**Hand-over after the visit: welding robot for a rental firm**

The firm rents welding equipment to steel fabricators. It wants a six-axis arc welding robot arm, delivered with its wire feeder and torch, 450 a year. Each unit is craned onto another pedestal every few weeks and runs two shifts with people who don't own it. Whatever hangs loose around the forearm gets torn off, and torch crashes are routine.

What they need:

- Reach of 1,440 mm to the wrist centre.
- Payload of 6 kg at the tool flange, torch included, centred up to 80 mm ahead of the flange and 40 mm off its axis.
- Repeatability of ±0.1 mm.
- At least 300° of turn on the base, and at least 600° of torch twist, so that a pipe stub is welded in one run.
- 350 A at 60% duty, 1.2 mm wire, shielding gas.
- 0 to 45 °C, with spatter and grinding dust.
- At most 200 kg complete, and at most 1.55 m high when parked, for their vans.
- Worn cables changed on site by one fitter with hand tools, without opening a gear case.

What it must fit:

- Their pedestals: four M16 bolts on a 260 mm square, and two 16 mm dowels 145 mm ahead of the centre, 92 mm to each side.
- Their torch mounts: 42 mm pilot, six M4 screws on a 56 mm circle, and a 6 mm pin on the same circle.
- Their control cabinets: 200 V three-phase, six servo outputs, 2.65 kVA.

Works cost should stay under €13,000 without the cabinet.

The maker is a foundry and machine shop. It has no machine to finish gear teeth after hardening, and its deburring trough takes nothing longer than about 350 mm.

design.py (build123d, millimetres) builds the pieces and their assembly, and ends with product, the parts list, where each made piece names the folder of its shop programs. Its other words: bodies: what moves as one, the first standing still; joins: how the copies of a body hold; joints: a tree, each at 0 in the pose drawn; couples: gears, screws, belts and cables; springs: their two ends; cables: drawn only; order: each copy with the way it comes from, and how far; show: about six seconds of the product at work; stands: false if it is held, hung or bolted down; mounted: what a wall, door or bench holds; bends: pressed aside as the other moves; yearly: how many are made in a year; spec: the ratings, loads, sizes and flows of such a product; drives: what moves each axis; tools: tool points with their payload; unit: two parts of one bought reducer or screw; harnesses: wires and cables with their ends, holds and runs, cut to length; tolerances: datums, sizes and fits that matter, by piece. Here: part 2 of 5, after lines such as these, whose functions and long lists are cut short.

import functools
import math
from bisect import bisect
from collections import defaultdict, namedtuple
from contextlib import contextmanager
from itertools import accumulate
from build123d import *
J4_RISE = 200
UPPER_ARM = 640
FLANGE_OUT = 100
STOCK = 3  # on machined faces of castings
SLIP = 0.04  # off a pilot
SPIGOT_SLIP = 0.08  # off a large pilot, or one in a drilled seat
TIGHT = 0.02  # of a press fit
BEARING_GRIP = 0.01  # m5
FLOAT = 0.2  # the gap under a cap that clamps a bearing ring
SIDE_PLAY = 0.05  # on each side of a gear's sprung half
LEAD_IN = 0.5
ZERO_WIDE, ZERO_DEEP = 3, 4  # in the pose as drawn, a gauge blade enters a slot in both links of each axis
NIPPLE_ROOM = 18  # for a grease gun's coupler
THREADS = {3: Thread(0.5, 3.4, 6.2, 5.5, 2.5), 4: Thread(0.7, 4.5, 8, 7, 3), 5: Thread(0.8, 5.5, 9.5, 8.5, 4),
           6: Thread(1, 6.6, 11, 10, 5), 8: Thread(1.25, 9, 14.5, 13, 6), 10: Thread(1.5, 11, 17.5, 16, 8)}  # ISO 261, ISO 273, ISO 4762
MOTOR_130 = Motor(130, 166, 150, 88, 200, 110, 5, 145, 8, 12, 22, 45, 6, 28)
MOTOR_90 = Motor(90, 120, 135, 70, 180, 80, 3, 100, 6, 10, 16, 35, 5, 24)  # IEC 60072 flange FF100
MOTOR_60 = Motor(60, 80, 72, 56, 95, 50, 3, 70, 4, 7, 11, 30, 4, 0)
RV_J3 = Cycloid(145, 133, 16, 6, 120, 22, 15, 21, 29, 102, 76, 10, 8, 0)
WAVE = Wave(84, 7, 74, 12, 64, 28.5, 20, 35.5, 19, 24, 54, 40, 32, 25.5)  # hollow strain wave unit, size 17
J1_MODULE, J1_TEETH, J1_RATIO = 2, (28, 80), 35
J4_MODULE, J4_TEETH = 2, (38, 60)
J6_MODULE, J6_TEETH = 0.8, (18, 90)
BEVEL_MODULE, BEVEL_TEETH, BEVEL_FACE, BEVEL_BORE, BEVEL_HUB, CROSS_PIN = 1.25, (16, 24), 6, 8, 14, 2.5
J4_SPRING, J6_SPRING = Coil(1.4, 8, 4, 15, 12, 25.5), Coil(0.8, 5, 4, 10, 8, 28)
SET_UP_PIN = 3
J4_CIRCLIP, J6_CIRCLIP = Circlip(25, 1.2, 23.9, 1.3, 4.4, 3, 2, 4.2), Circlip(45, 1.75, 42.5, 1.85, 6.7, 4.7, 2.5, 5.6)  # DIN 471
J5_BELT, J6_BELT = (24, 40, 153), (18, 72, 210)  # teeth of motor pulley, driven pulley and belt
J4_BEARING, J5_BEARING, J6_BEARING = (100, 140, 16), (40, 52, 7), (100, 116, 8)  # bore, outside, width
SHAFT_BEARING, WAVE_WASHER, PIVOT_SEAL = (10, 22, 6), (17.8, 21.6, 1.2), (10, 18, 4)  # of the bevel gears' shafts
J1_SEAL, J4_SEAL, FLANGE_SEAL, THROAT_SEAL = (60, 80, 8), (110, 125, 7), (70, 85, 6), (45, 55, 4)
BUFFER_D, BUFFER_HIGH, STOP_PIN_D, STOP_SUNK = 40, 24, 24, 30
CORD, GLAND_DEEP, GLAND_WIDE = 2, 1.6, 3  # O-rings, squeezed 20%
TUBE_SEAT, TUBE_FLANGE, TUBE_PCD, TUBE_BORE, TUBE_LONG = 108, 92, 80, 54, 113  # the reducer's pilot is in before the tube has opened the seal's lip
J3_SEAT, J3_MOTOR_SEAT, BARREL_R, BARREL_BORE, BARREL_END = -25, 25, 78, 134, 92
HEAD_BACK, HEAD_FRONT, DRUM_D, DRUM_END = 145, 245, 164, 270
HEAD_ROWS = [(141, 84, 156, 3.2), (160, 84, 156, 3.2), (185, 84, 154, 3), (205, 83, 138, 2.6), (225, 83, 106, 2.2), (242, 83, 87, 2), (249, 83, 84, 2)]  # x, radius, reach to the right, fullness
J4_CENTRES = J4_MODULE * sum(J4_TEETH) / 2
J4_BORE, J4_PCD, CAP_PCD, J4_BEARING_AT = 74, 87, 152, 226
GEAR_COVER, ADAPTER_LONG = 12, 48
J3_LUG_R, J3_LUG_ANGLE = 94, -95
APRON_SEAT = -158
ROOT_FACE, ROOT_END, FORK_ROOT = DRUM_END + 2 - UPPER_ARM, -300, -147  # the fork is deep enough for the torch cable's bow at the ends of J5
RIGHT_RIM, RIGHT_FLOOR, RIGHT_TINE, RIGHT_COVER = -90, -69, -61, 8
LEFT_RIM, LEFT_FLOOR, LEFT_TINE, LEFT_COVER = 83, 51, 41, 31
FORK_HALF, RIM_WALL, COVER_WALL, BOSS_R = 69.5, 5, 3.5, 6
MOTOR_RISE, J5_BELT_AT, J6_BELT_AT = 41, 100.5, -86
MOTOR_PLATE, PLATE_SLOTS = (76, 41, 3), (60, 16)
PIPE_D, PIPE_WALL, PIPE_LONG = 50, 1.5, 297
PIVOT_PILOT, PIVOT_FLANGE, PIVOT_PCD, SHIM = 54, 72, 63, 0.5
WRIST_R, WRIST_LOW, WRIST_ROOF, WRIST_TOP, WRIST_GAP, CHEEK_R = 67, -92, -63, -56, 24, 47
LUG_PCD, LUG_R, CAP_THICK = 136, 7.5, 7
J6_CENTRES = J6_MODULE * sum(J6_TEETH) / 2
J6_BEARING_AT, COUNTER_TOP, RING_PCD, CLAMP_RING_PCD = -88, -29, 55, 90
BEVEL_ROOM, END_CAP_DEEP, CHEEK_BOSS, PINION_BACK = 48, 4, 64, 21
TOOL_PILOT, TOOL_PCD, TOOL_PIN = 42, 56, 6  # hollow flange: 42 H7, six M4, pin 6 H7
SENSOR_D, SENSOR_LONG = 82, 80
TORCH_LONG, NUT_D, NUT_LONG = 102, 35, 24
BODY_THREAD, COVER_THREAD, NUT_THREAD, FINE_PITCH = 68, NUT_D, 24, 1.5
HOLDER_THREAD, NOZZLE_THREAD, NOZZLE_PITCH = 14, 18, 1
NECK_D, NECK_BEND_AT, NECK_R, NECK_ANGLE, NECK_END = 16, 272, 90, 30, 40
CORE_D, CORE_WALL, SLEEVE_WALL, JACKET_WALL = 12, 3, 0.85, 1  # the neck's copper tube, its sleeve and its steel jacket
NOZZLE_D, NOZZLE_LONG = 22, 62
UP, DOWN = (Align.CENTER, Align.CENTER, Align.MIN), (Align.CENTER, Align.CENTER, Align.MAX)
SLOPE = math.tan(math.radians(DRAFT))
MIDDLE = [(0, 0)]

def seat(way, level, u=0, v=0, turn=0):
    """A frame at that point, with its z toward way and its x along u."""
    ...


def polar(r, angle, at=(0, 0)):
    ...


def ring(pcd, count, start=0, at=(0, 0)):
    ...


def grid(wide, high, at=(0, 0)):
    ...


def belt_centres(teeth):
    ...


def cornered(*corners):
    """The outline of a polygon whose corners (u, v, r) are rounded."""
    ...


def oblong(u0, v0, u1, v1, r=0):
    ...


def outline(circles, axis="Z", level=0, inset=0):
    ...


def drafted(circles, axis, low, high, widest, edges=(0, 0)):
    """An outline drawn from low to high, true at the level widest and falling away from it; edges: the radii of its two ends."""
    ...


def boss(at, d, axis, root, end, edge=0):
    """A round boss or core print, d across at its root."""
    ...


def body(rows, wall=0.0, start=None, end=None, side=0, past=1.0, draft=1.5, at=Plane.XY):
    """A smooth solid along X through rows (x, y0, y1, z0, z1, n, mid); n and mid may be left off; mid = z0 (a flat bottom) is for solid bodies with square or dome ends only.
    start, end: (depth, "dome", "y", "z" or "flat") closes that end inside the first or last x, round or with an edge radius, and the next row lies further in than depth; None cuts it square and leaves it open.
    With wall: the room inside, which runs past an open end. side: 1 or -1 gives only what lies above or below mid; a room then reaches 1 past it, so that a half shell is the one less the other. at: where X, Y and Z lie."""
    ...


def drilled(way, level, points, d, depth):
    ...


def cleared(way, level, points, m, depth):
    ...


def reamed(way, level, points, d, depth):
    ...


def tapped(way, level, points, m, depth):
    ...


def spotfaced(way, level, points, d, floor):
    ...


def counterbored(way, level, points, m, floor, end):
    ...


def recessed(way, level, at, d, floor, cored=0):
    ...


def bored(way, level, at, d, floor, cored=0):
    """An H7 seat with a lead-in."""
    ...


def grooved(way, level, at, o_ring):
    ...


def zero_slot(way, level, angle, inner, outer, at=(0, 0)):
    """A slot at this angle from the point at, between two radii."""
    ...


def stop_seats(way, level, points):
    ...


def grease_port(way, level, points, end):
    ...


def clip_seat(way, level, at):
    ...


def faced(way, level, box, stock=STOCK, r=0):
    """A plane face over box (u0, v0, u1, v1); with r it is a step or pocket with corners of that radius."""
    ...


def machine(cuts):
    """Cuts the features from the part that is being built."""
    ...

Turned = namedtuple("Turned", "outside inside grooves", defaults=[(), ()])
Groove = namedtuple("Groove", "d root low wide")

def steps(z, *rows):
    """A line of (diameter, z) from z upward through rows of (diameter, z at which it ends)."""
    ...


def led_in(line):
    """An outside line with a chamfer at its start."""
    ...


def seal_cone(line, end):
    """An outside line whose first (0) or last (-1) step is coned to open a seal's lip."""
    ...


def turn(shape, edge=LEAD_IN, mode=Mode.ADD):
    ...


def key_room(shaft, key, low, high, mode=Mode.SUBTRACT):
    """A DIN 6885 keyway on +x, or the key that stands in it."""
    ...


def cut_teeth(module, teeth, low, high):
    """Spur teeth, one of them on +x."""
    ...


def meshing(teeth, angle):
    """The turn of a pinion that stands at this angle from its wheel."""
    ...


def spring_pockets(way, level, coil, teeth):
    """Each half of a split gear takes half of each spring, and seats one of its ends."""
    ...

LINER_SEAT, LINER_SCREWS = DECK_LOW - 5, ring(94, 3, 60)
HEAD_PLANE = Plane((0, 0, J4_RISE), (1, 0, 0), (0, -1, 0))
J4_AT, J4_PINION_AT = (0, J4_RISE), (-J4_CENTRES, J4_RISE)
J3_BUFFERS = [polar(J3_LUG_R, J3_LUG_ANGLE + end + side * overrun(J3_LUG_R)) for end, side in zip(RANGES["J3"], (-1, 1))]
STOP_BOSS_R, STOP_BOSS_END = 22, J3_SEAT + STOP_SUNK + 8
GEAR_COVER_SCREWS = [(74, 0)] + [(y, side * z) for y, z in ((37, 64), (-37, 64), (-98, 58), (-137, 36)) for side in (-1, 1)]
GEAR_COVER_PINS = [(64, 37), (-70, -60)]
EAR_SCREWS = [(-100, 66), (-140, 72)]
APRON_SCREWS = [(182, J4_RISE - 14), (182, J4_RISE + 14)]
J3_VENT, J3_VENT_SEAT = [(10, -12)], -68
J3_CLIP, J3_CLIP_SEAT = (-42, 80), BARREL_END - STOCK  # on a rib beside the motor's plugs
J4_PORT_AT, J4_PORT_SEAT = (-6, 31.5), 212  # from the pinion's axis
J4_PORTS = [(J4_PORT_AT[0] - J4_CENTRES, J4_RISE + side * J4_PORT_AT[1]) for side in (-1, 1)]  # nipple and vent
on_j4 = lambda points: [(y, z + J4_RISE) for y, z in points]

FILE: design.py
ELBOW_CUTS = (
    faced("-Y", J3_SEAT, (-166, -110, 118, 126), STOCK, 11) + zero_slot("-Y", J3_SEAT, J3_LUG_ANGLE, RV_J3.od / 2, BARREL_R + 2)
    + bored("-Y", J3_SEAT, (0, 0), RV_J3.body, J3_SEAT + RV_J3.spigot + 2, 70)
    + tapped("-Y", J3_SEAT, ring(RV_J3.pcd, RV_J3.count), RV_J3.screw, 17)
    + stop_seats("-Y", J3_SEAT, J3_BUFFERS) + tapped("-Y", J3_SEAT, EAR_SCREWS, 8, 17)
    + faced("-Y", APRON_SEAT, (140, J4_RISE - 34, 200, J4_RISE + 34))
    + tapped("-Y", APRON_SEAT, APRON_SCREWS, 5, 11)
    + recessed("+Y", J3_MOTOR_SEAT + STOCK, (0, 0), BARREL_BORE - 2, J3_MOTOR_SEAT, 70)
    + bored("+Y", J3_MOTOR_SEAT, (0, 0), MOTOR_90.pilot, J3_SEAT + RV_J3.spigot + 1, 70) + grooved("+Y", J3_MOTOR_SEAT, (0, 0), "J3 motor")
    + tapped("+Y", J3_MOTOR_SEAT, ring(MOTOR_90.pcd, 4, 45), MOTOR_90.screw, 13) + clip_seat("+Y", J3_CLIP_SEAT, J3_CLIP)
    + faced("+X", HEAD_FRONT, (-95, J4_RISE - 105, 95, J4_RISE + 90), 4)
    + bored("+X", HEAD_FRONT, J4_AT, J4_BEARING[1], J4_BEARING_AT, 128)
    + tapped("+X", HEAD_FRONT, ring(CAP_PCD, 8, 22.5, J4_AT), 5, 13)
    + spotfaced("+X", 232, J4_PORTS, NIPPLE_ROOM, J4_PORT_SEAT) + grease_port("+X", J4_PORT_SEAT, J4_PORTS, 184)
    + faced("-X", HEAD_BACK, (-165, J4_RISE - 85, 96, J4_RISE + 90), 4)
    + tapped("-X", HEAD_BACK, on_j4(GEAR_COVER_SCREWS), 5, 15)
    + reamed("-X", HEAD_BACK, on_j4(GEAR_COVER_PINS), 5, 8)
    + spotfaced("-X", -BARREL_R - 2, J3_VENT, NIPPLE_ROOM, J3_VENT_SEAT) + grease_port("-X", J3_VENT_SEAT, J3_VENT, -20))


@functools.cache
def elbow_casting():
    with BuildPart() as casting:
        add(body([(x, -r, r, -r, right, (n, 2), 0) for x, r, right, n in HEAD_ROWS], at=HEAD_PLANE))
        neck = [(0, 0, BARREL_R), (142, -40, -56), (226, 138, 22), (226, 168, 18), (168, 168, 18), (125, 130, -25)]
        add(drafted(neck, "Y", J3_SEAT - STOCK, 70, 0, (4, 14)))
        add(boss((0, 0), 2 * BARREL_R - 3, "Y", 20, BARREL_END, 3))
        ear = [(-40, 20, 20), (-43, 81, 17), (-90, 116, -30), (*EAR_SCREWS[1], 16)]  # carries the feeder
        add(drafted(ear, "Y", J3_SEAT - STOCK, 4, 0))
        add(drafted([(0, 0, 6), (*J3_CLIP, 6)], "Y", 0, BARREL_END - 6, 0))
        add(boss(J3_CLIP, 21, "Y", 0, J3_CLIP_SEAT + STOCK))
        add(drafted([(0, 0, BARREL_R - 12), (*J3_BUFFERS[0], STOP_BOSS_R)], "Y", J3_SEAT - STOCK, STOP_BOSS_END, 0, (0, 3)))  # boss of the rear stop
        add(drafted(oblong(150, J4_RISE - 29, 196, J4_RISE + 29, 6), "Y", APRON_SEAT - STOCK, -110, -110))  # pad of the apron
        add(drafted(oblong(180, J4_RISE - 28, 224, J4_RISE + 28, 5), "Y", -147, -70, -70, (2, 0)))  # pad between the grease ports
    return casting.part


@functools.cache
def elbow_cores():
    with BuildPart() as roll:
        with Locations(seat("+X", HEAD_BACK - 30, *J4_AT)):
            Cylinder(66, HEAD_FRONT - HEAD_BACK + 60, align=UP)
        with Locations(seat("+X", HEAD_BACK - 30, *J4_PINION_AT)):
            Cylinder(44, 72, align=UP)
    with BuildPart() as barrel:
        with Locations(seat("+Y", J3_SEAT - 28)):
            Cylinder(RV_J3.body / 2 - 3, 27 + RV_J3.spigot, align=UP)
            Cylinder(MOTOR_90.pilot / 2 - 3, 100, align=UP)
        with Locations(seat("+Y", J3_MOTOR_SEAT + STOCK)):
            Cylinder(BARREL_BORE / 2, 90, align=UP)
    with BuildPart() as neck:  # pocket in the neck
        extrude(Face(outline(cornered((78, 12, 8), (190, 108, 8), (150, 104, 30), (40, 72, 8)), "Y", -2)), 100, dir=(0, 1, 0))
        add(boss(J3_BUFFERS[1], 2 * STOP_BOSS_R + 20, "Y", -3, STOP_BOSS_END, 3), mode=Mode.SUBTRACT)
    return [roll.part, barrel.part, neck.part]


def make_elbow_housing():
    with BuildPart() as elbow:
        add(elbow_casting())
        add(elbow_cores(), mode=Mode.SUBTRACT)
        machine(ELBOW_CUTS)
    return elbow.part


# ================================================================ Upper arm and its covers
RIGHT_SIDE = [(-334, -19, 10), (-70, -118, -80), (0, 0, 52), (-38, 112, -60), (-165, -131, 200), (-334, 59, 10)]
LEFT_SIDE = [*RIGHT_SIDE[:2], (2, -23, 30), (46, -17, 8), (46, 17, 8), (2, 23, 30), *RIGHT_SIDE[4:]]
LEFT_CROWN = [(-328, -13, 10), (-70, -104, -80), (1, -4, 24), (18, -7, 10), (18, 7, 10), (1, 6, 24), (-168, 4, 60), (-328, 54, 10)]
RIGHT_SCREWS = [(-337, 62), (-292, 63.5), (-190, 63.5), (-105, 54), (-10, 45.5), (42, 20), (36, -30), (-45, -36.5), (-105, -31), (-175, -29), (-252, -26), (-338.5, -12)]
LEFT_SCREWS = [(-337, 62), (-225, 63.5), (-95, 57), (-22, 49.5), (49, 18), (49, -18), (-45, -36), (-190, -28), (-337, -22)]
J5_MOTOR_AT, J6_MOTOR_AT = ((-math.sqrt(belt_centres(belt) ** 2 - MOTOR_RISE ** 2), MOTOR_RISE) for belt in (J5_BELT, J6_BELT))
GUARD_AT, GUARD_SEAT, GUARD = (-281, 0), -30, (24, 98, 25)
GUARD_SCREWS = [(0, -37), (0, 37)]
TIE_BRIDGE = (-305, -2)
J4_ZERO, J5_ZERO, HUB_R = (90, DRUM_D / 2 - 9, DRUM_D / 2 + 2), (90, LEFT_TINE - 12, LEFT_TINE + 12, (14, 0)), 48
SIDE_BOX = (-350, -58, 58, 74)
UPPER_ARM_CUTS = (
    faced("-Y", RIGHT_RIM, SIDE_BOX)
    + recessed("-Y", -FORK_HALF - RIM_WALL, (0, 0), PIVOT_FLANGE + 4, RIGHT_FLOOR, PIVOT_PILOT - 10)
    + bored("-Y", RIGHT_FLOOR, (0, 0), PIVOT_PILOT, RIGHT_TINE + 3, PIVOT_PILOT - 10)
    + faced("-Y", RIGHT_FLOOR, (J6_MOTOR_AT[0] - 42, MOTOR_RISE - 21, J6_MOTOR_AT[0] + 42, MOTOR_RISE + 21), 6, 5.5)
    + tapped("-Y", RIGHT_RIM, RIGHT_SCREWS, 4, 10)
    + tapped("-Y", RIGHT_FLOOR, ring(PIVOT_PCD, 4, 45) + grid(*PLATE_SLOTS, J6_MOTOR_AT), 4, 14)
    + faced("+Y", LEFT_RIM, SIDE_BOX)
    + recessed("+Y", LEFT_FLOOR + STOCK, (0, 0), WAVE.od + 1, LEFT_FLOOR, WAVE.body - 10)
    + bored("+Y", LEFT_FLOOR, (0, 0), WAVE.body, LEFT_TINE - 3, WAVE.body - 10)
    + tapped("+Y", LEFT_FLOOR, ring(WAVE.pcd, WAVE.count), 3, 7)
    + tapped("+Y", LEFT_RIM, LEFT_SCREWS + grid(*PLATE_SLOTS, J5_MOTOR_AT), 4, 10)
    + faced("-X", ROOT_FACE, (-84, -84, 84, 84), 6) + zero_slot("-X", ROOT_FACE, *J4_ZERO) + zero_slot("+Z", HUB_R + 1, *J5_ZERO)
    + bored("-X", ROOT_FACE, (0, 0), J4_SEAL[0], ROOT_FACE + 4, J4_BORE - 4)
    + recessed("-X", ROOT_END - 22, (0, 0), PIPE_D + 0.1, ROOT_END, 40)
    + tapped("-X", ROOT_FACE + 4, ring(J4_PCD, 8, 22.5), 5, 12)
    + faced("-Z", 54, (-66, RIGHT_TINE, 70, LEFT_TINE), 108, 11)
    + faced("-Z", GUARD_SEAT, (GUARD_AT[0] - 14, -52, GUARD_AT[0] + 14, 52), 5, 5.5)
    + tapped("-Z", GUARD_SEAT, [(GUARD_AT[0], y) for _, y in GUARD_SCREWS], 5, 12))


def inset(circles, by):
    return [(u, v, r - by) for u, v, r in circles]


def zero_block():
    """The square corner of the left hub, which has the J5 zero slot."""
    return drafted(oblong(2, 8, 23, HUB_R + 1, 3), "Y", LEFT_TINE - 2, LEFT_TINE + 18, LEFT_TINE - 2)


@functools.cache
def upper_arm_casting():
    with BuildPart() as casting:
        add(drafted(inset(RIGHT_SIDE, SLOPE * RIGHT_RIM), "Y", RIGHT_RIM - STOCK, 0, 0))
        add(drafted(inset(LEFT_SIDE, SLOPE * RIGHT_RIM), "Y", 0, LEFT_RIM + STOCK, 0))
        add(zero_block())
        with BuildSketch(Plane.XY) as root:
            Polygon((ROOT_FACE - 6, 0), (ROOT_END + 3, 0), (ROOT_END, 56), (ROOT_FACE + 18, DRUM_D / 2 - 1), (ROOT_FACE - STOCK, DRUM_D / 2 - 1), align=None)
            fillet([v for v in root.vertices() if v.Y > 1 and v.X > ROOT_FACE], 8)
        revolve(axis=Axis.X)
    return casting.part


@functools.cache
def upper_arm_cores():
    floor = FORK_HALF + RIM_WALL
    with BuildPart() as fork:  # the fork, and the channel of the torch cable under the motors
        extrude(Face(outline(oblong(FORK_ROOT, -FORK_HALF, 95, FORK_HALF, 12))), 95, both=True)
        extrude(Face(outline(oblong(-258, -FORK_HALF, FORK_ROOT + 30, FORK_HALF, 12), "Z", -95)), 109, dir=(0, 0, 1))
        extrude(Face(outline(cornered((ROOT_END + 4, -60, 2), (-245, -60, 2), (-245, 14, 2), (-270, 14, 10), (ROOT_END + 4, 26, 2)), "Y", 0)), 27, both=True)
        nose = cornered((-20, 0, 0), (20, 0, 0), (20, 34, 0), (0, 34, 0), (0, 14, 14), (-20, 14, 0))  # rounds the edge on which the cable bears
        extrude(Pos(FORK_ROOT, 0) * Face(outline(nose, "Y")), FORK_HALF - 14, both=True)
        with Locations(seat("-Y", RIGHT_TINE + 2), seat("+Y", LEFT_TINE - 2)):  # hubs
            Cylinder(HUB_R, 40, align=UP, mode=Mode.SUBTRACT)
        add(zero_block(), mode=Mode.SUBTRACT)
    with BuildPart() as bay:  # belt rooms, motor bay and the way of the wires
        extrude(Face(outline(inset(RIGHT_SIDE, RIM_WALL), "Y", -floor)), 40, dir=(0, -1, 0))
        extrude(Face(outline(inset(LEFT_SIDE, RIM_WALL), "Y", floor)), 40, dir=(0, 1, 0))
        extrude(Face(outline(cornered((-336, 32, 4), (-294, 32, 4), (-268, 19, 4), (FORK_ROOT - 6, 19, 8), (FORK_ROOT - 6, 63, 3), (-336, 63, 6)), "Y", 0)), floor, both=True)
        for side in (-1, 1):
            extrude(Face(outline(oblong(-335, -20, -267, 40, 6), "Y", 46 * side)), floor - 46, dir=(0, side, 0))
        with Locations(seat("+Y", LEFT_FLOOR + STOCK)):
            Cylinder(WAVE.od / 2 + 1, 30, align=UP)
            Cylinder(WAVE.body / 2 - 4, LEFT_FLOOR + STOCK - LEFT_TINE + 2, align=DOWN)
        with Locations(seat("-Y", RIGHT_TINE + 2)):
            Cylinder(PIVOT_PILOT / 2 - 4, 30, align=UP)
        with Locations(seat("-X", ROOT_END - 22)):
            Cylinder(J4_BORE / 2 - 1, 80, align=UP)
            Cylinder(PIPE_D / 2 - 3, 26, align=DOWN)
        extrude(Face(outline(oblong(-350, 20, ROOT_END - 23, 50, 6), "Y", 0)), 11, both=True)
        extrude(Face(outline(oblong(-23, 18, 23, 40, 3), "X", ROOT_END - 22)), 14, dir=(-1, 0, 0))  # squares the edges where the bore opens into the bay
        with Locations(*[seat("+Y", RIGHT_RIM - STOCK - 1, *p) for p in RIGHT_SCREWS], *[seat("-Y", LEFT_RIM + STOCK + 1, *p) for p in LEFT_SCREWS]):
            Cylinder(BOSS_R - 1, 22, align=UP, mode=Mode.SUBTRACT)
        with Locations(seat("+Y", -floor, *J6_MOTOR_AT), seat("-Y", LEFT_RIM + STOCK + 1, *J5_MOTOR_AT)):  # bars for the motor plates
            with GridLocations(PLATE_SLOTS[0], 0, 2, 1):
                Box(13, 56, 17, align=UP, mode=Mode.SUBTRACT)
        bridge = cornered((-15, 42, 4), (15, 42, 4), (15, 66, 0), (8, 66, 0), (8, 49, 2), (-8, 49, 2), (-8, 66, 0), (-15, 66, 0))
        extrude(Pos(*TIE_BRIDGE) * Face(outline(bridge, "Y")), 3, both=True, mode=Mode.SUBTRACT)
    return [fork.part, bay.part]


def make_upper_arm():
    with BuildPart() as arm:
        add(upper_arm_casting())
        for core in upper_arm_cores():
            add(core, mode=Mode.SUBTRACT)
        machine(UPPER_ARM_CUTS)
    return arm.part


COVER_GRIP, SCALLOP_D = 4, 17
RIGHT_COVER_CUTS = faced("+Y", 0, SIDE_BOX) + counterbored("-Y", -RIGHT_COVER, RIGHT_SCREWS, 4, -COVER_GRIP, 0)
LEFT_COVER_CUTS = faced("-Y", 0, SIDE_BOX) + cleared("-Y", 0, LEFT_SCREWS, 4, COVER_GRIP)


def right_cover_casting():
    return drafted(RIGHT_SIDE, "Y", -RIGHT_COVER, STOCK, STOCK, (4.5, 0))


@functools.cache
def right_cover_core():
    with BuildPart() as core:
        add(drafted(inset(RIGHT_SIDE, RIM_WALL), "Y", COVER_WALL - RIGHT_COVER, STOCK + 1, STOCK + 1, (2, 0)))
        add([boss(p, 2 * BOSS_R + 2, "Y", -RIGHT_COVER, STOCK + 2) for p in RIGHT_SCREWS], mode=Mode.SUBTRACT)
    return core.part


def make_right_cover():
    with BuildPart() as cover:
        add(right_cover_casting())
        add(right_cover_core(), mode=Mode.SUBTRACT)
        machine(RIGHT_COVER_CUTS)
    return cover.part


@functools.cache
def left_cover_casting():
    sections = [(LEFT_SIDE, -STOCK, 0), (LEFT_SIDE, 7, 10 * SLOPE), (LEFT_CROWN, LEFT_COVER - 2, 0), (LEFT_CROWN, LEFT_COVER, 2.5)]
    with BuildPart() as casting:
        loft([Face(outline(shape, "Y", y, by)) for shape, y, by in sections], ruled=True)
        add([boss(p, SCALLOP_D, "Y", LEFT_COVER + 1, COVER_GRIP) for p in LEFT_SCREWS], mode=Mode.SUBTRACT)
    return casting.part


@functools.cache
def left_cover_core():
    sections = [(LEFT_SIDE, -STOCK - 1, RIM_WALL - 10 * SLOPE), (LEFT_SIDE, 6, RIM_WALL), (LEFT_CROWN, LEFT_COVER - COVER_WALL, COVER_WALL + 0.5)]
    with BuildPart() as core:
        loft([Face(outline(shape, "Y", y, by)) for shape, y, by in sections], ruled=True)
        add([boss(p, SCALLOP_D + 2 * COVER_WALL, "Y", LEFT_COVER + 1, -STOCK - 2) for p in LEFT_SCREWS], mode=Mode.SUBTRACT)
    return core.part


def make_left_cover():
    with BuildPart() as cover:
        add(left_cover_casting())
        add(left_cover_core(), mode=Mode.SUBTRACT)
        machine(LEFT_COVER_CUTS)
    return cover.part


# ================================================================ Wrist body
COUNTER_AT = (0, -J6_CENTRES)
RIGHT_CHEEK, LEFT_CHEEK, J5_OUT = RIGHT_TINE + 1, LEFT_TINE - 1, LEFT_FLOOR + WAVE.flange - WAVE.high
RETAINER_SCREWS = [(x, -J6_CENTRES) for x in (-17, 17)]
WRIST_PORTS, TORQUE_ARM_SCREWS = ring(94, 2), ring(66, 2)  # nipple and vent of the ring gear's room
PORT_PAD = 16  # a cast pad under each of the two, faced with the roof
BEVEL_PORTS, BEVEL_PORT_SEAT = [(x, -J6_CENTRES) for x in (-12, 12)], CHEEK_R - 5  # a nipple takes the place of one plug, and the other vents
J5_SHOULDER, END_CAP_AT = RIGHT_CHEEK + J5_BEARING[2], -WRIST_GAP - 1
J6_SET_UP = [polar(31.5, 28)]
J6_SHOULDER = J6_BEARING_AT + J6_BEARING[2]
WRIST_CUTS = (
    faced("-Z", WRIST_LOW, (-70, -70, 70, 70))
    + bored("-Z", WRIST_LOW, (0, 0), J6_BEARING[1], J6_SHOULDER, 100)
    + recessed("-Z", J6_SHOULDER, (0, 0), J6_BEARING[1] - 5, WRIST_ROOF, 36)
    + bored("-Z", WRIST_ROOF, (0, 0), THROAT_SEAL[1], WRIST_ROOF + THROAT_SEAL[2], 36)
    + recessed("-Z", WRIST_ROOF + THROAT_SEAL[2], (0, 0), THROAT_SEAL[0] + 2, WRIST_TOP + 3, 36)
    + recessed("-Z", J6_SHOULDER, COUNTER_AT, SHAFT_BEARING[1] + 6, WRIST_ROOF) + bored("-Z", WRIST_ROOF, COUNTER_AT, SHAFT_BEARING[1], COUNTER_TOP + WAVE_WASHER[2])
    + spotfaced("-Z", WRIST_ROOF, [COUNTER_AT], BEVEL_HUB + 3, -20)
    + tapped("-Z", WRIST_LOW, ring(LUG_PCD, 4, 45), 4, 11)
    + tapped("-Z", WRIST_ROOF, RETAINER_SCREWS, 3, 6) + tapped("-Z", WRIST_ROOF, J6_SET_UP, 4, 12)
    + faced("+Z", WRIST_TOP, (-85, -WRIST_GAP, 85, WRIST_GAP), CHEEK_R - WRIST_TOP + 1, 11)
    + tapped("+Z", WRIST_TOP, WRIST_PORTS, 6, 9) + tapped("+Z", WRIST_TOP, TORQUE_ARM_SCREWS, 4, 9)
    + spotfaced("+Z", CHEEK_R + 1, BEVEL_PORTS, 13, BEVEL_PORT_SEAT) + tapped("+Z", BEVEL_PORT_SEAT, BEVEL_PORTS, 6, 10) + drilled("+Z", BEVEL_PORT_SEAT, BEVEL_PORTS, 5, 25)
    + zero_slot("+Z", CHEEK_R, *J5_ZERO)
    + faced("-Y", RIGHT_CHEEK, (-60, WRIST_TOP, 60, 65), 8, 11)
    + bored("-Y", RIGHT_CHEEK, (0, 0), J5_BEARING[1] - TIGHT, J5_SHOULDER)
    # The bevel gears' room goes right through the cheek, and lets a driver reach the J5 screws
    + bored("-Y", J5_SHOULDER, (0, 0), BEVEL_ROOM, END_CAP_AT) + recessed("-Y", END_CAP_AT, (0, 0), BEVEL_ROOM - 2, 3 - WRIST_GAP)
    + faced("+Y", LEFT_CHEEK, (-70, WRIST_TOP, 70, 65), 28, 11)
    + bored("+Y", LEFT_CHEEK, (0, 0), WAVE.out, J5_OUT)
    + recessed("+Y", J5_OUT, (0, 0), WAVE.shaft + 3, J5_OUT - 3)
    + cleared("+Y", J5_OUT, ring(WAVE.out_pcd, WAVE.count), 3, J5_OUT - WRIST_GAP))


@functools.cache
def wrist_casting():
    low = WRIST_LOW - STOCK
    with BuildPart() as casting:
        add(boss((0, 0), 2 * WRIST_R, "Z", low, 60))
        with BuildPart(mode=Mode.INTERSECT):  # a round cheek on the right, a square one on the left
            for side, foot, top in ((-1, 57, [(0, 0, CHEEK_R)]), (1, 39, [(24, CHEEK_R - 6, 6), (-24, CHEEK_R - 6, 6)])):
                cheek = [(-80, low - 5, 2), (80, low - 5, 2), (80, WRIST_TOP - 3, 2), (foot, WRIST_TOP + 5, -6), *top, (-foot, WRIST_TOP + 5, -6), (-80, WRIST_TOP - 3, 2)]
                extrude(Face(outline(cheek, "Y", 0)), 80, dir=(0, side, 0))
        add([boss(at, 2 * LUG_R, "Z", low, -70, 3) for at in ring(LUG_PCD, 4, 45)])
        add([boss(at, PORT_PAD, "Z", WRIST_ROOF, WRIST_TOP + 2) for at in WRIST_PORTS])
        add(boss((0, 0), CHEEK_BOSS, "Y", -J6_CENTRES, RIGHT_CHEEK - 2))
    return casting.part


def wrist_core():
    with BuildPart() as core:
        turn(Turned(steps(WRIST_LOW - 25, (J6_BEARING[1] - 11, WRIST_ROOF - STOCK), (40, 0))), 0)
        extrude(Face(outline(oblong(2 - WRIST_GAP, WRIST_TOP + 2, WRIST_GAP - 2, 70, 3), "X", 0)), 85, both=True)
    return core.part


def make_wrist_body():
    with BuildPart() as wrist:
        add(wrist_casting())
        add(wrist_core(), mode=Mode.SUBTRACT)
        machine(WRIST_CUTS)
    return wrist.part


# ================================================================ Stop pins, and turned pieces of J1 and J4
def tip_d(module, teeth):
    return module * (teeth + 2)


CABLE_TUBE = Turned(seal_cone(steps(0, (TUBE_FLANGE - SLIP, 5), (J1_SEAL[0], TUBE_LONG)), -1), steps(0, (TUBE_BORE, TUBE_LONG)))
CABLE_TUBE_CUTS = cleared("-Z", 0, ring(TUBE_PCD, 4, 45), 4, 5)


def make_cable_tube():
    with BuildPart() as tube:
        turn(CABLE_TUBE, 1)
        machine(CABLE_TUBE_CUTS)
    return tube.part


# It keeps the cables off the steel tube, and they bend over its bell mouth
LINER_BORE, BELL_R, LINER_GRIP, LINER_LONG = 48, 18, 6, TUBE_SEAT + TUBE_LONG - LINER_SEAT
TUBE_LINER = Turned(steps(-BELL_R, (108, 0), (TUBE_BORE - 0.3, LINER_LONG)), steps(-BELL_R, (LINER_BORE, LINER_LONG)))
TUBE_LINER_CUTS = counterbored("-Z", -BELL_R, LINER_SCREWS, 4, -LINER_GRIP, 0)


def make_tube_liner():
    with BuildPart() as liner:
        turn(TUBE_LINER, 0)
        fillet(liner.faces().sort_by(Axis.Z)[0].inner_wires()[0].edges(), BELL_R)
        machine(TUBE_LINER_CUTS)
    return liner.part


STOP_PIN = Turned(steps(-STOP_SUNK, (STOP_PIN_D + 2 * TIGHT, BUFFER_HIGH)))


@functools.cache
def make_stop_pin():
    with BuildPart() as pin:
        turn(STOP_PIN, 1)
    return pin.part


SHAFT_COLLAR, J1_PINION_TEETH = 6, (39, 58)  # from the motor's flange
J1_PINION = Turned(steps(SHAFT_COLLAR, (38, J1_PINION_TEETH[0]), (tip_d(J1_MODULE, J1_TEETH[0]), J1_PINION_TEETH[1])),
                   steps(SHAFT_COLLAR, (MOTOR_130.shaft, MOTOR_130.reach + 1), (32, J1_PINION_TEETH[1])))


def make_j1_pinion():
    with BuildPart() as pinion:
        turn(J1_PINION)
        key_room(MOTOR_130.shaft, MOTOR_130.key, SHAFT_COLLAR, MOTOR_130.reach + 1)
        cut_teeth(J1_MODULE, J1_TEETH[0], *J1_PINION_TEETH)
    return pinion.part


J4_SPLIT = 5  # the gear's spigot in the bearing; both pieces are measured from the bearing's rear face
J4_SHAFT_END = ROOT_FACE + UPPER_ARM + 4 - J4_BEARING_AT
J4_SHAFT = Turned(steps(J4_SPLIT + FLOAT, (J4_BEARING[0], J4_BEARING[2]), (J4_SEAL[0] - SPIGOT_SLIP, J4_SHAFT_END)), steps(J4_SPLIT + FLOAT, (J4_BORE, J4_SHAFT_END)))
J4_SHAFT_CUTS = counterbored("-Z", J4_SPLIT + FLOAT, ring(J4_PCD, 8, 22.5), 5, J4_SHAFT_END - 15, J4_SHAFT_END) + tapped("-Z", J4_SPLIT + FLOAT, ring(J4_PCD, 8), 5, 11)


def make_j4_shaft():
    with BuildPart() as shaft:
        turn(J4_SHAFT, 1)
        machine(J4_SHAFT_CUTS)
    return shaft.part


J4_GEAR_BACK, J4_GEAR_TEETH, J4_GEAR_WEB = HEAD_BACK - GEAR_COVER + 1 - J4_BEARING_AT, (-74, -50), -11
J4_GEAR = Turned(seal_cone(steps(J4_GEAR_BACK, (J4_SEAL[0], J4_GEAR_TEETH[0]), (tip_d(J4_MODULE, J4_TEETH[1]), J4_GEAR_TEETH[1]), (J4_SEAL[0], 0), (J4_BEARING[0], J4_SPLIT)), 0),
                 steps(J4_GEAR_BACK, (100, J4_GEAR_WEB), (J4_BORE, J4_SPLIT)))
J4_GEAR_CUTS = cleared("+Z", J4_SPLIT, ring(J4_PCD, 8), 5, J4_SPLIT - J4_GEAR_WEB)


def make_j4_gear():
    with BuildPart() as gear:
        turn(J4_GEAR)
        machine(J4_GEAR_CUTS)
        cut_teeth(J4_MODULE, J4_TEETH[1], *J4_GEAR_TEETH)
    return gear.part

J4_PINION_TEETH, J4_PINION_WEB, J4_CIRCLIP_AT, J4_PINION_END = (6, 22), 7, 29, 33  # from the reducer's output face
J4_PINION_SCREWS = [p for k, p in enumerate(ring(WAVE.out_pcd, WAVE.count)) if k % 3]  # between the springs
J4_PINION_TURN = meshing(J4_TEETH, 180) - 3 * 360 / J4_TEETH[0]  # the set-up hole lies between two springs, behind the upper grease port
J4_SET_UP = [polar(math.hypot(*J4_PORT_AT), math.degrees(math.atan2(*J4_PORT_AT[::-1])) - J4_PINION_TURN)]
J4_PINION = Turned(steps(-3, (62, J4_PINION_TEETH[0]), (tip_d(J4_MODULE, J4_TEETH[0]), J4_PINION_TEETH[1]), (J4_CIRCLIP.shaft - SLIP, J4_PINION_END)),
                   steps(-3, (WAVE.out, 0), (16, J4_PINION_END)), [Groove(J4_CIRCLIP.shaft, J4_CIRCLIP.root, J4_CIRCLIP_AT, J4_CIRCLIP.slot)])
J4_PINION_CUTS = (counterbored("+Z", J4_PINION_TEETH[1], J4_PINION_SCREWS, 3, J4_PINION_WEB, 0) + spring_pockets("+Z", J4_PINION_TEETH[1], J4_SPRING, J4_TEETH[0])
                  + reamed("+Z", J4_PINION_TEETH[1], J4_SET_UP, SET_UP_PIN, 8))


def make_j4_pinion():
    with BuildPart() as pinion:
        turn(J4_PINION)
        machine(J4_PINION_CUTS)
        cut_teeth(J4_MODULE, J4_TEETH[0], *J4_PINION_TEETH)
    return pinion.part


J4_HALF_TEETH = (J4_PINION_TEETH[1] + SIDE_PLAY, J4_CIRCLIP_AT - SIDE_PLAY)
J4_HALF = Turned(*[steps(J4_HALF_TEETH[0], (d, J4_HALF_TEETH[1])) for d in (tip_d(J4_MODULE, J4_TEETH[0]), J4_CIRCLIP.shaft)])
J4_HALF_CUTS = spring_pockets("-Z", J4_HALF_TEETH[0], J4_SPRING, J4_TEETH[0]) + reamed("-Z", J4_HALF_TEETH[0], J4_SET_UP, SET_UP_PIN, J4_HALF_TEETH[1] - J4_HALF_TEETH[0] + 0.5)


def make_j4_scissor_gear():
    with BuildPart() as half:
        turn(J4_HALF, 0.3)
        machine(J4_HALF_CUTS)
        cut_teeth(J4_MODULE, J4_TEETH[0], *J4_HALF_TEETH)
    return half.part


CAP_LONG = DRUM_END - J4_BEARING_AT - J4_BEARING[2]
CAP_SPIGOT = HEAD_FRONT + FLOAT - J4_BEARING_AT - J4_BEARING[2]
BEARING_CAP = Turned(steps(0, (J4_BEARING[1] - SPIGOT_SLIP, CAP_SPIGOT), (DRUM_D, CAP_LONG)), steps(0, (130, 12), (114, CAP_LONG - J4_SEAL[2]), (J4_SEAL[1], CAP_LONG)))
BEARING_CAP_CUTS = counterbored("+Z", CAP_LONG, ring(CAP_PCD, 8, 22.5), 5, CAP_SPIGOT + 15, CAP_SPIGOT) + zero_slot("+Z", CAP_LONG, *J4_ZERO)


def make_j4_bearing_cap():
    with BuildPart() as cap:
        turn(BEARING_CAP)
        machine(BEARING_CAP_CUTS)
    return cap.part


ADAPTER_GRIP = 17
MOTOR_ADAPTER = Turned(steps(0, (WAVE.od, ADAPTER_LONG)), steps(0, (WAVE.body, WAVE.deep + 2), (MOTOR_60.pilot, ADAPTER_LONG)))
MOTOR_ADAPTER_CUTS = (spotfaced("+Z", ADAPTER_LONG, ring(WAVE.pcd, WAVE.count), THREADS[3].sink, ADAPTER_GRIP) + cleared("-Z", 0, ring(WAVE.pcd, WAVE.count), 3, ADAPTER_GRIP)
                      + tapped("+Z", ADAPTER_LONG, ring(MOTOR_60.pcd, 4, 45), MOTOR_60.screw, 11))


def make_j4_motor_adapter():
    with BuildPart() as adapter:
        turn(MOTOR_ADAPTER)
        machine(MOTOR_ADAPTER_CUTS)
    return adapter.part


INPUT_HUB = Turned(steps(-18, (WAVE.bore - SLIP, 0), (WAVE.end + 1, 5)), steps(-18, (MOTOR_60.shaft, 5)))
INPUT_HUB_CUTS = cleared("+Z", 5, ring(WAVE.end_pcd, 6), 3, 5)


def make_j4_input_hub():
    with BuildPart() as hub:
        turn(INPUT_HUB)
        machine(INPUT_HUB_CUTS)
        key_room(MOTOR_60.shaft, MOTOR_60.key, -18, 5)
    return hub.part


GEAR_COVER_SHAPE = [(0, 0, DRUM_D / 2), (-108, 29, 41), (-108, -29, 41)]
WAVE_AT = (-J4_CENTRES, 0)
LOOM_BRACKET_SCREWS, COVER_CLIP = [(69, -22), (56, -45)], (-54, -52)
GEAR_COVER_CUTS = (
    bored("+Z", GEAR_COVER, (0, 0), J4_SEAL[1], GEAR_COVER - J4_SEAL[2]) + recessed("+Z", GEAR_COVER - J4_SEAL[2], (0, 0), J4_SEAL[0] + 1.5, -0.5)
    + bored("+Z", GEAR_COVER, WAVE_AT, WAVE.body, -0.5)
    + cleared("+Z", GEAR_COVER, GEAR_COVER_SCREWS, 5, GEAR_COVER) + reamed("+Z", GEAR_COVER, GEAR_COVER_PINS, 5, GEAR_COVER + 0.5)
    + tapped("-Z", 0, ring(WAVE.pcd, WAVE.count, 0, WAVE_AT)[1:], 3, 7) + tapped("-Z", 0, LOOM_BRACKET_SCREWS, 4, 8) + tapped("-Z", 0, [COVER_CLIP], 5, 7.5))


def make_j4_gear_cover():
    with BuildPart() as cover:
        extrude(Face(outline(GEAR_COVER_SHAPE)), GEAR_COVER, dir=(0, 0, 1))
        machine(GEAR_COVER_CUTS)
    return cover.part


PIPE_TIE = 218
PIPE_CUTS = drilled("-X", -PIPE_D / 2, [(0, PIPE_TIE + side * 7) for side in (-1, 1)], 5, 2 * PIPE_WALL)  # for the tie at the spiral's end


def make_guide_pipe():
    with BuildPart() as pipe:
        Cylinder(PIPE_D / 2, PIPE_LONG, align=UP)
        Hole(PIPE_D / 2 - PIPE_WALL)
        machine(PIPE_CUTS)
    return pipe.part


SPOOL_D, SPOOL_T, SPOOL_HUB, SPOOL_HUB_D, SPOOL_SCREWS = 108, 4, 14, 60, [(0, 9)]  # keeps the wrist loom's spiral on the pipe
SPOOL_FLANGE = Turned([(SPOOL_D - 6, 0), (SPOOL_D, 2), (SPOOL_D, SPOOL_T), (SPOOL_HUB_D, SPOOL_T), (SPOOL_HUB_D, SPOOL_HUB)], steps(0, (PIPE_D + 0.3, SPOOL_HUB)))
SPOOL_CUTS = [cut for way in ("+X", "+Y") for cut in tapped(way, SPOOL_HUB_D / 2, SPOOL_SCREWS, 3, 6)]


def make_spool_flange():
    with BuildPart() as flange:
        turn(SPOOL_FLANGE)
        machine(SPOOL_CUTS)
    return flange.part


GUARD_SHAPE = oblong(-GUARD[0] / 2, -GUARD[1] / 2, GUARD[0] / 2, GUARD[1] / 2, 6)
GUARD_CUTS = counterbored("+Z", GUARD[2], GUARD_SCREWS, 5, 15, 0)


def make_cable_guard():
    with BuildPart() as guard:
        extrude(Face(outline(GUARD_SHAPE)), GUARD[2], dir=(0, 0, 1))
        machine(GUARD_CUTS)
    return guard.part


# ================================================================ J6 drive train
# On both shafts a wave washer takes up the end float, and pushes the same way as the bevel gear's thrust
PIVOT_NOSE = J5_SHOULDER - RIGHT_FLOOR  # the pivot housing is measured from its seat, toward the wrist
PINION_SEAT = -J6_CENTRES - PINION_BACK - RIGHT_FLOOR
NEAR_BEARING = PINION_SEAT - SHAFT_BEARING[2]
WASHER_SEAT = NEAR_BEARING - PIVOT_SEAL[2] - 1
FAR_BEARING = WASHER_SEAT - WAVE_WASHER[2] - SHAFT_BEARING[2]
PIVOT_HOUSING = Turned(steps(FAR_BEARING, (30, -5), (PIVOT_FLANGE, -SHIM), (PIVOT_PILOT - SLIP, RIGHT_TINE - RIGHT_FLOOR - 1), (J5_BEARING[0] + 3.5, RIGHT_CHEEK - RIGHT_FLOOR - SHIM), (J5_BEARING[0], PIVOT_NOSE)),
                       steps(FAR_BEARING, (SHAFT_BEARING[1], WASHER_SEAT), (PIVOT_SEAL[1], NEAR_BEARING), (SHAFT_BEARING[1] - BEARING_GRIP, PINION_SEAT), (J5_BEARING[0] - 5, PIVOT_NOSE)))
PIVOT_HOUSING_CUTS = cleared("-Z", -5, ring(PIVOT_PCD, 4, 45), 4, 5 - SHIM)


def make_pivot_housing():
    with BuildPart() as housing:
        turn(PIVOT_HOUSING, 0.3)
        machine(PIVOT_HOUSING_CUTS)
    return housing.part


def cross_hole(z, d):
    return drilled("+X", d / 2, [(0, z)], CROSS_PIN, d)


PINION_PIN, WHEEL_PIN = 3, 13  # from each bevel gear's back face
PIVOT_SHAFT_END, PIVOT_FLAT = J6_BELT_AT - RIGHT_FLOOR - 3, 3.5  # the pulley is screwed against the shaft's end, and so sets the wave washer
PIVOT_SHAFT = Turned(steps(PIVOT_SHAFT_END, (SHAFT_BEARING[0], PINION_SEAT), (BEVEL_BORE - SLIP / 2, PINION_SEAT + 10)))
PIVOT_SHAFT_CUTS = tapped("-Z", PIVOT_SHAFT_END, MIDDLE, 4, 10) + faced("-Z", FAR_BEARING, (PIVOT_FLAT, -14, 20, 14), FAR_BEARING - PIVOT_SHAFT_END, 5.5)
PIVOT_SHAFT_HOLE = cross_hole(PINION_SEAT + PINION_PIN, BEVEL_BORE)


def make_pivot_shaft():
    with BuildPart() as shaft:
        turn(PIVOT_SHAFT, 0.3)
        machine(PIVOT_SHAFT_CUTS + PIVOT_SHAFT_HOLE)
    return shaft.part


J6_PINION_TEETH, RING_TEETH, J6_CIRCLIP_AT = (J6_SHOULDER + 2.5, WRIST_ROOF - 2), (J6_SHOULDER + 2, J6_SHOULDER + 10), WRIST_ROOF - 3
COUNTERSHAFT = Turned(steps(J6_PINION_TEETH[0], (tip_d(J6_MODULE, J6_TEETH[0]), J6_PINION_TEETH[1]), (12, WRIST_ROOF), (SHAFT_BEARING[0] + BEARING_GRIP, COUNTER_TOP - 0.3),
                            (BEVEL_BORE - SLIP / 2, COUNTER_TOP + WHEEL_PIN + 6)))
COUNTERSHAFT_HOLE = cross_hole(COUNTER_TOP + WHEEL_PIN, BEVEL_BORE)


def make_countershaft():
    with BuildPart() as shaft:
        turn(COUNTERSHAFT, 0.3)
        machine(COUNTERSHAFT_HOLE)
        cut_teeth(J6_MODULE, J6_TEETH[0], *J6_PINION_TEETH)
    return shaft.part


SPACER_LONG = COUNTER_TOP - WRIST_ROOF - 2 * SHAFT_BEARING[2]
BEARING_SPACER = Turned(steps(0, (13, SPACER_LONG)), steps(0, (SHAFT_BEARING[0] + 0.2, SPACER_LONG)))


def make_bearing_spacer():
    with BuildPart() as spacer:
        turn(BEARING_SPACER, 0)
    return spacer.part


J6_RING_GEAR = Turned(steps(RING_TEETH[0], (tip_d(J6_MODULE, J6_TEETH[1]), RING_TEETH[1])), steps(RING_TEETH[0], (THROAT_SEAL[0], RING_TEETH[1])))
RING_SCREWS = ring(RING_PCD, 4, 45)
J6_RING_GEAR_CUTS = (counterbored("+Z", RING_TEETH[1], RING_SCREWS, 3, RING_TEETH[0] + 4.5, RING_TEETH[0]) + spring_pockets("+Z", RING_TEETH[1], J6_SPRING, J6_TEETH[1])
                     + reamed("+Z", RING_TEETH[1], J6_SET_UP, SET_UP_PIN, RING_TEETH[1] - RING_TEETH[0] + 0.5))


def make_j6_ring_gear():
    with BuildPart() as gear:
        turn(J6_RING_GEAR, 0.3)
        machine(J6_RING_GEAR_CUTS)
        cut_teeth(J6_MODULE, J6_TEETH[1], *RING_TEETH)
    return gear.part


J6_HALF_TEETH = (RING_TEETH[1] + SIDE_PLAY, J6_CIRCLIP_AT - SIDE_PLAY)
J6_HALF = Turned(*[steps(J6_HALF_TEETH[0], (d, J6_HALF_TEETH[1])) for d in (tip_d(J6_MODULE, J6_TEETH[1]), J6_CIRCLIP.shaft)])
J6_HALF_CUTS = spring_pockets("-Z", J6_HALF_TEETH[0], J6_SPRING, J6_TEETH[1]) + reamed("-Z", J6_HALF_TEETH[0], J6_SET_UP, SET_UP_PIN, J6_HALF_TEETH[1] - J6_HALF_TEETH[0] + 0.5)


def make_j6_scissor_gear():
    with BuildPart() as half:
        turn(J6_HALF, 0)
        machine(J6_HALF_CUTS)
        cut_teeth(J6_MODULE, J6_TEETH[1], *J6_HALF_TEETH)
    return half.part


@functools.cache
def make_gear_spring(coil):
    with BuildPart() as spring:
        Cylinder(coil.outer / 2, coil.fitted, align=UP)
        Hole(coil.outer / 2 - coil.wire)
    return spring.part


CLAMP_RING_LOW = J6_SHOULDER - 3
CLAMP_RING = Turned(led_in(steps(CLAMP_RING_LOW, (J6_BEARING[0] - SPIGOT_SLIP, J6_SHOULDER), (J6_BEARING[0] + 5, RING_TEETH[0]))), steps(CLAMP_RING_LOW, (76, RING_TEETH[0])))
CLAMP_RING_CUTS = counterbored("+Z", RING_TEETH[0], ring(CLAMP_RING_PCD, 8), 3, RING_TEETH[0] - 3, CLAMP_RING_LOW)


def make_bearing_clamp_ring():
    with BuildPart() as clamp:
        turn(CLAMP_RING, 0)
        machine(CLAMP_RING_CUTS)
    return clamp.part


TOOL_FLANGE = Turned(seal_cone(seal_cone(steps(-FLANGE_OUT, (FLANGE_SEAL[0], J6_BEARING_AT - 2.5), (J6_BEARING[0] + 5, J6_BEARING_AT), (J6_BEARING[0], CLAMP_RING_LOW - FLOAT),
                                               (66, RING_TEETH[0]), (THROAT_SEAL[0] - SLIP, WRIST_TOP - 1)), 0), -1),
                     steps(-FLANGE_OUT, (TOOL_PILOT, 6 - FLANGE_OUT), (TOOL_PILOT - 2, WRIST_TOP - 1)), [Groove(J6_CIRCLIP.shaft, J6_CIRCLIP.root, J6_CIRCLIP_AT, J6_CIRCLIP.slot)])
TOOL_PIN_AT = [polar(TOOL_PCD / 2, 90)]
TOOL_FLANGE_CUTS = (tapped("-Z", -FLANGE_OUT, ring(TOOL_PCD, 6), 4, 10) + reamed("-Z", -FLANGE_OUT, TOOL_PIN_AT, TOOL_PIN, 6)
                    + tapped("+Z", RING_TEETH[0], RING_SCREWS, 3, 7) + tapped("+Z", CLAMP_RING_LOW - FLOAT, ring(CLAMP_RING_PCD, 8), 3, 8.5))


def make_tool_flange():
    with BuildPart() as flange:
        turn(TOOL_FLANGE)
        machine(TOOL_FLANGE_CUTS)
    return flange.part


WRIST_CAP_SHAPE = [c for a in range(45, 360, 90) for c in ((*polar(WRIST_R + 5.6, a - 10.2), -5.5), (*polar(LUG_PCD / 2, a), LUG_R), (*polar(WRIST_R + 5.6, a + 10.2), -5.5), (0, 0, WRIST_R))]
WRIST_CAP_SPIGOT = (J6_BEARING[1] - SPIGOT_SLIP, J6_BEARING_AT - WRIST_LOW + FLOAT)
WRIST_CAP_CUTS = (recessed("+Z", WRIST_CAP_SPIGOT[1], (0, 0), J6_BEARING[1] - 5, 0) + bored("+Z", 0, (0, 0), FLANGE_SEAL[1], -FLANGE_SEAL[2])
                  + recessed("-Z", -CAP_THICK, (0, 0), FLANGE_SEAL[0] + 4, 0.5 - FLANGE_SEAL[2]) + cleared("+Z", 0, ring(LUG_PCD, 4, 45), 4, CAP_THICK)
                  + zero_slot("-Z", -CAP_THICK - ZERO_DEEP / 2, 90, FLANGE_SEAL[1] / 2 + 4, WRIST_R + 2))  # half as deep, in line with the flange's dowel


def make_wrist_cap():
    with BuildPart() as cap:
        extrude(Face(outline(WRIST_CAP_SHAPE)), CAP_THICK, dir=(0, 0, -1))
        Cylinder(WRIST_CAP_SPIGOT[0] / 2, WRIST_CAP_SPIGOT[1], align=UP)
        machine(WRIST_CAP_CUTS)
    return cap.part


# ================================================================ Torch; z runs from the flange toward the tip
# Current and neck are carried by metal alone: the conductor is screwed and dowelled to the mount's turning terminal, and a brass nut
# draws the neck's dowelled collar onto it. 100 mm further out the nut cover's reamed bore bears the steel jacket, and leads its
# bending moment through the body into the mount. Unscrewed, the body slides down the neck and bares the nut
TORCH_END, NUT_END = SENSOR_LONG + TORCH_LONG, SENSOR_LONG + TORCH_LONG + NUT_LONG
BODY_START, COVER_SEAT = SENSOR_LONG - 11, TORCH_END - 14
TERMINAL_D, TERMINAL_FACE, TERMINAL_PILOT, TERMINAL_PCD, TERMINAL_PIN, CONDUCTOR_GRIP = 40, 66, 16, 32, 4, 6
CONTACT_FACE, COLLAR_END, COLLAR_D, NECK_PIN, NECK_PIN_AT = SENSOR_LONG + 20, SENSOR_LONG + 25, 22, 2.5, [(8.5, 0)]
TERMINAL_SCREWS, TERMINAL_PIN_AT = ring(TERMINAL_PCD, 4, 45), [(TERMINAL_PCD / 2, 0)]
TORCH_BODY = Turned(steps(BODY_START, (BODY_THREAD, SENSOR_LONG - 4), (BODY_THREAD - 2.4, SENSOR_LONG)) + [(74, SENSOR_LONG), (74, SENSOR_LONG + 34), (68, SENSOR_LONG + 62)]
                    + steps(SENSOR_LONG + 62, *[(63 - 5 * k, SENSOR_LONG + 70 + 8 * k) for k in range(5)]),
                    steps(BODY_START, (48, SENSOR_LONG + 50), (36, COVER_SEAT - 12), (29, COVER_SEAT), (COVER_THREAD - FINE_PITCH, COVER_SEAT + 4), (COVER_THREAD, TORCH_END)))
TORCH_BODY_CUTS = [cut for at in ring(89, 6, 30) for cut in recessed("-Z", SENSOR_LONG, at, 20, SENSOR_LONG + 42)]  # grip flutes


def make_torch_body():
    with BuildPart() as torch:
        turn(TORCH_BODY)
        machine(TORCH_BODY_CUTS)
    return torch.part


CONDUCTOR = Turned(steps(TERMINAL_FACE - 3, (TERMINAL_PILOT - SLIP, TERMINAL_FACE), (TERMINAL_D - 1, TERMINAL_FACE + CONDUCTOR_GRIP), (NUT_THREAD, CONTACT_FACE)),
                   steps(TERMINAL_FACE - 3, (CORE_D + 0.1, CONTACT_FACE)), [Groove(CORE_D, CORE_D + 2 * GLAND_DEEP, CONTACT_FACE - 11, GLAND_WIDE)])
CONDUCTOR_CUTS = (cleared("-Z", TERMINAL_FACE, TERMINAL_SCREWS, 4, CONDUCTOR_GRIP) + reamed("-Z", TERMINAL_FACE, TERMINAL_PIN_AT, TERMINAL_PIN - TIGHT / 2, CONDUCTOR_GRIP + 0.5)
                  + reamed("+Z", CONTACT_FACE, NECK_PIN_AT, NECK_PIN - TIGHT, 4))


def make_torch_conductor():
    with BuildPart() as conductor:
        turn(CONDUCTOR)
        machine(CONDUCTOR_CUTS)
    return conductor.part


NECK_COLLAR = Turned(steps(CONTACT_FACE, (COLLAR_D, COLLAR_END)), steps(CONTACT_FACE, (CORE_D + 0.1, COLLAR_END)))
NECK_COLLAR_CUTS = reamed("-Z", CONTACT_FACE, NECK_PIN_AT, NECK_PIN + SLIP / 2, COLLAR_END - CONTACT_FACE + 0.5)


def make_neck_collar():
    with BuildPart() as collar:
        turn(NECK_COLLAR, 0)
        machine(NECK_COLLAR_CUTS)
    return collar.part


NUT_START, NUT_TOP, NUT_OUTSIDE, NUT_FLATS = CONTACT_FACE - 11, COLLAR_END + 6, 28, 24
NECK_NUT = Turned(steps(NUT_START, (NUT_OUTSIDE, NUT_TOP)), steps(NUT_START, (NUT_THREAD, CONTACT_FACE + 1.5), (NUT_THREAD - FINE_PITCH, COLLAR_END), (NECK_D + 0.5, NUT_TOP)))
NECK_NUT_CUTS = [cut for u in (NUT_FLATS / 2, -NUT_FLATS / 2 - 16) for cut in faced("+Z", NUT_TOP - 5, (u, -15, u + 16, 15), 5, 5.5)]


def make_neck_nut():
    with BuildPart() as nut:
        turn(NECK_NUT)
        machine(NECK_NUT_CUTS)
    return nut.part


NUT_COVER = Turned(steps(COVER_SEAT, (COVER_THREAD - 2.2, COVER_SEAT + 6), (NUT_D, NUT_END)), steps(COVER_SEAT, (NECK_D + 0.1, NUT_END)))


def make_nut_cover():
    with BuildPart() as cover:
        turn(NUT_COVER)
    return cover.part


NECK_BEND = Pos(NECK_R, 0, NECK_BEND_AT) * Rot(0, NECK_ANGLE, 0) * Pos(-NECK_R, 0, 0)
NECK_TIP = NECK_BEND * Pos(0, 0, NECK_END)
HOLDER_SOCKET, HOLDER_LONG, CREEPAGE = 8, 34, 4
# The live copper tube, a sleeve and a dead jacket are slid together straight, and then bent once as one, which locks them
Tube = namedtuple("Tube", "d wall start end")
NECK_CORE = Tube(CORE_D, CORE_WALL, CONTACT_FACE - 15, NECK_END)
NECK_SLEEVE = Tube(CORE_D + 2 * SLEEVE_WALL, SLEEVE_WALL, COLLAR_END, NECK_END - HOLDER_SOCKET)
NECK_JACKET = Tube(NECK_D, JACKET_WALL, NUT_TOP + CREEPAGE, NECK_SLEEVE.end - CREEPAGE)


def make_neck_tube(tube):
    with BuildPart() as neck:
        with BuildLine() as path:
            straight = Line((0, 0, tube.start), (0, 0, NECK_BEND_AT))
            TangentArc(straight @ 1, NECK_BEND.position, tangent=(0, 0, 1))
            Line(NECK_BEND.position, (NECK_BEND * Pos(0, 0, tube.end)).position)
        with BuildSketch(Plane.XY.offset(tube.start)):
            Circle(tube.d / 2)
            Circle(tube.d / 2 - tube.wall, mode=Mode.SUBTRACT)
        sweep(path=path.wire())
        if tube == NECK_CORE:  # leads into the O-ring
            chamfer(neck.faces().sort_by(Axis.Z)[0].outer_wire().edges(), LEAD_IN)
    return neck.part


def make_neck_blank(tube):
    """The tube as it is cut off and nested."""
    with BuildPart() as blank:
        with BuildSketch(Plane.XY.offset(tube.start)):
            Circle(tube.d / 2)
            Circle(tube.d / 2 - tube.wall, mode=Mode.SUBTRACT)
        extrude(amount=round(NECK_BEND_AT - tube.start + NECK_R * math.radians(NECK_ANGLE) + tube.end, 1))
        if tube == NECK_CORE:
            chamfer(blank.faces().sort_by(Axis.Z)[0].outer_wire().edges(), LEAD_IN)
    return blank.part


TIP_HOLDER = Turned(steps(-HOLDER_SOCKET, (NECK_D, 2), (HOLDER_THREAD - 1.6, 5), (HOLDER_THREAD, 16), (10, HOLDER_LONG)), steps(-HOLDER_SOCKET, (CORE_D + 0.1, 0), (5, HOLDER_LONG)))
TIP_HOLDER_CUTS = tapped("+Z", HOLDER_LONG, MIDDLE, 6, 9) + drilled("+X", 5, [(0, 21)], 2.5, 10)  # M6 contact tip; gas ports


def make_tip_holder():
    with BuildPart() as holder:
        turn(TIP_HOLDER)
        machine(TIP_HOLDER_CUTS)
    return holder.part


def make_nozzle_insulator():
    """Its skirt covers the tip holder and laps over the jacket."""
    with BuildPart() as insulator:
        turn(Turned(steps(2 - NECK_END, (NOZZLE_D - 1, -12), (NOZZLE_D - 2, 4), (NOZZLE_THREAD, 16)), steps(2 - NECK_END, (NECK_D + 0.3, 2), (HOLDER_THREAD, 16))))
    return insulator.part


GAS_NOZZLE = Turned([(NOZZLE_D, 4), (NOZZLE_D, NOZZLE_LONG - 18), (NOZZLE_D - 4, NOZZLE_LONG)], steps(4, (NOZZLE_THREAD, 18), (NOZZLE_THREAD - NOZZLE_PITCH, 30), (15, NOZZLE_LONG)))


def make_gas_nozzle():
    with BuildPart() as nozzle:
        turn(GAS_NOZZLE)
    return nozzle.part


# ================================================================ Sheet metal
def mirrored(*half):
    """Corners of the right half, from the bottom up, and their mirror image."""
    return cornered(*half, *[(-u, v, r) for u, v, r in half[::-1]])


def tab(long, high, r=3):
    return cornered((0, 0, 0), (long, 0, 0), (long, high, r), (0, high, r))


def slot(at, travel, d, angle=0):
    return [(*polar(side * travel / 2, angle, at), d / 2) for side in (-1, 1)]


def notched(at, d, wide, reach):
    """A round hole with a key notch on +u."""
    (u, v), mouth = at, math.sqrt((d / 2) ** 2 - (wide / 2) ** 2) + 0.1
    return [(u, v, d / 2), (u + mouth, v - wide / 2, 0), (u + reach, v - wide / 2, 0), (u + reach, v + wide / 2, 0), (u + mouth, v + wide / 2, 0)]


HAN_CUTOUT, HAN_HOLES, HAN_AT = (66, 36), (83, 32), [(0, 35), (0, 101)]  # bulkhead housings of size 10 B, with room for their levers
WELD_SOCKET_AT, WELD_SOCKET_THREAD, GAS_INLET_AT, BATTERY_CLIP_AT, EARTH_AT = (-71, 42), 32, (-71, 84), (68, 43), (-40, 68)
SOCKET_KEY = (6, 18.5)  # wide, and out from the axis: it takes the turn that locks the plug
BOARD, BOARD_AT, BOARD_HOLES = (70, 40, 1.6), (70, 84), (62, 32)
BOARD_POSTS = grid(*BOARD_HOLES[::-1], BOARD_AT)
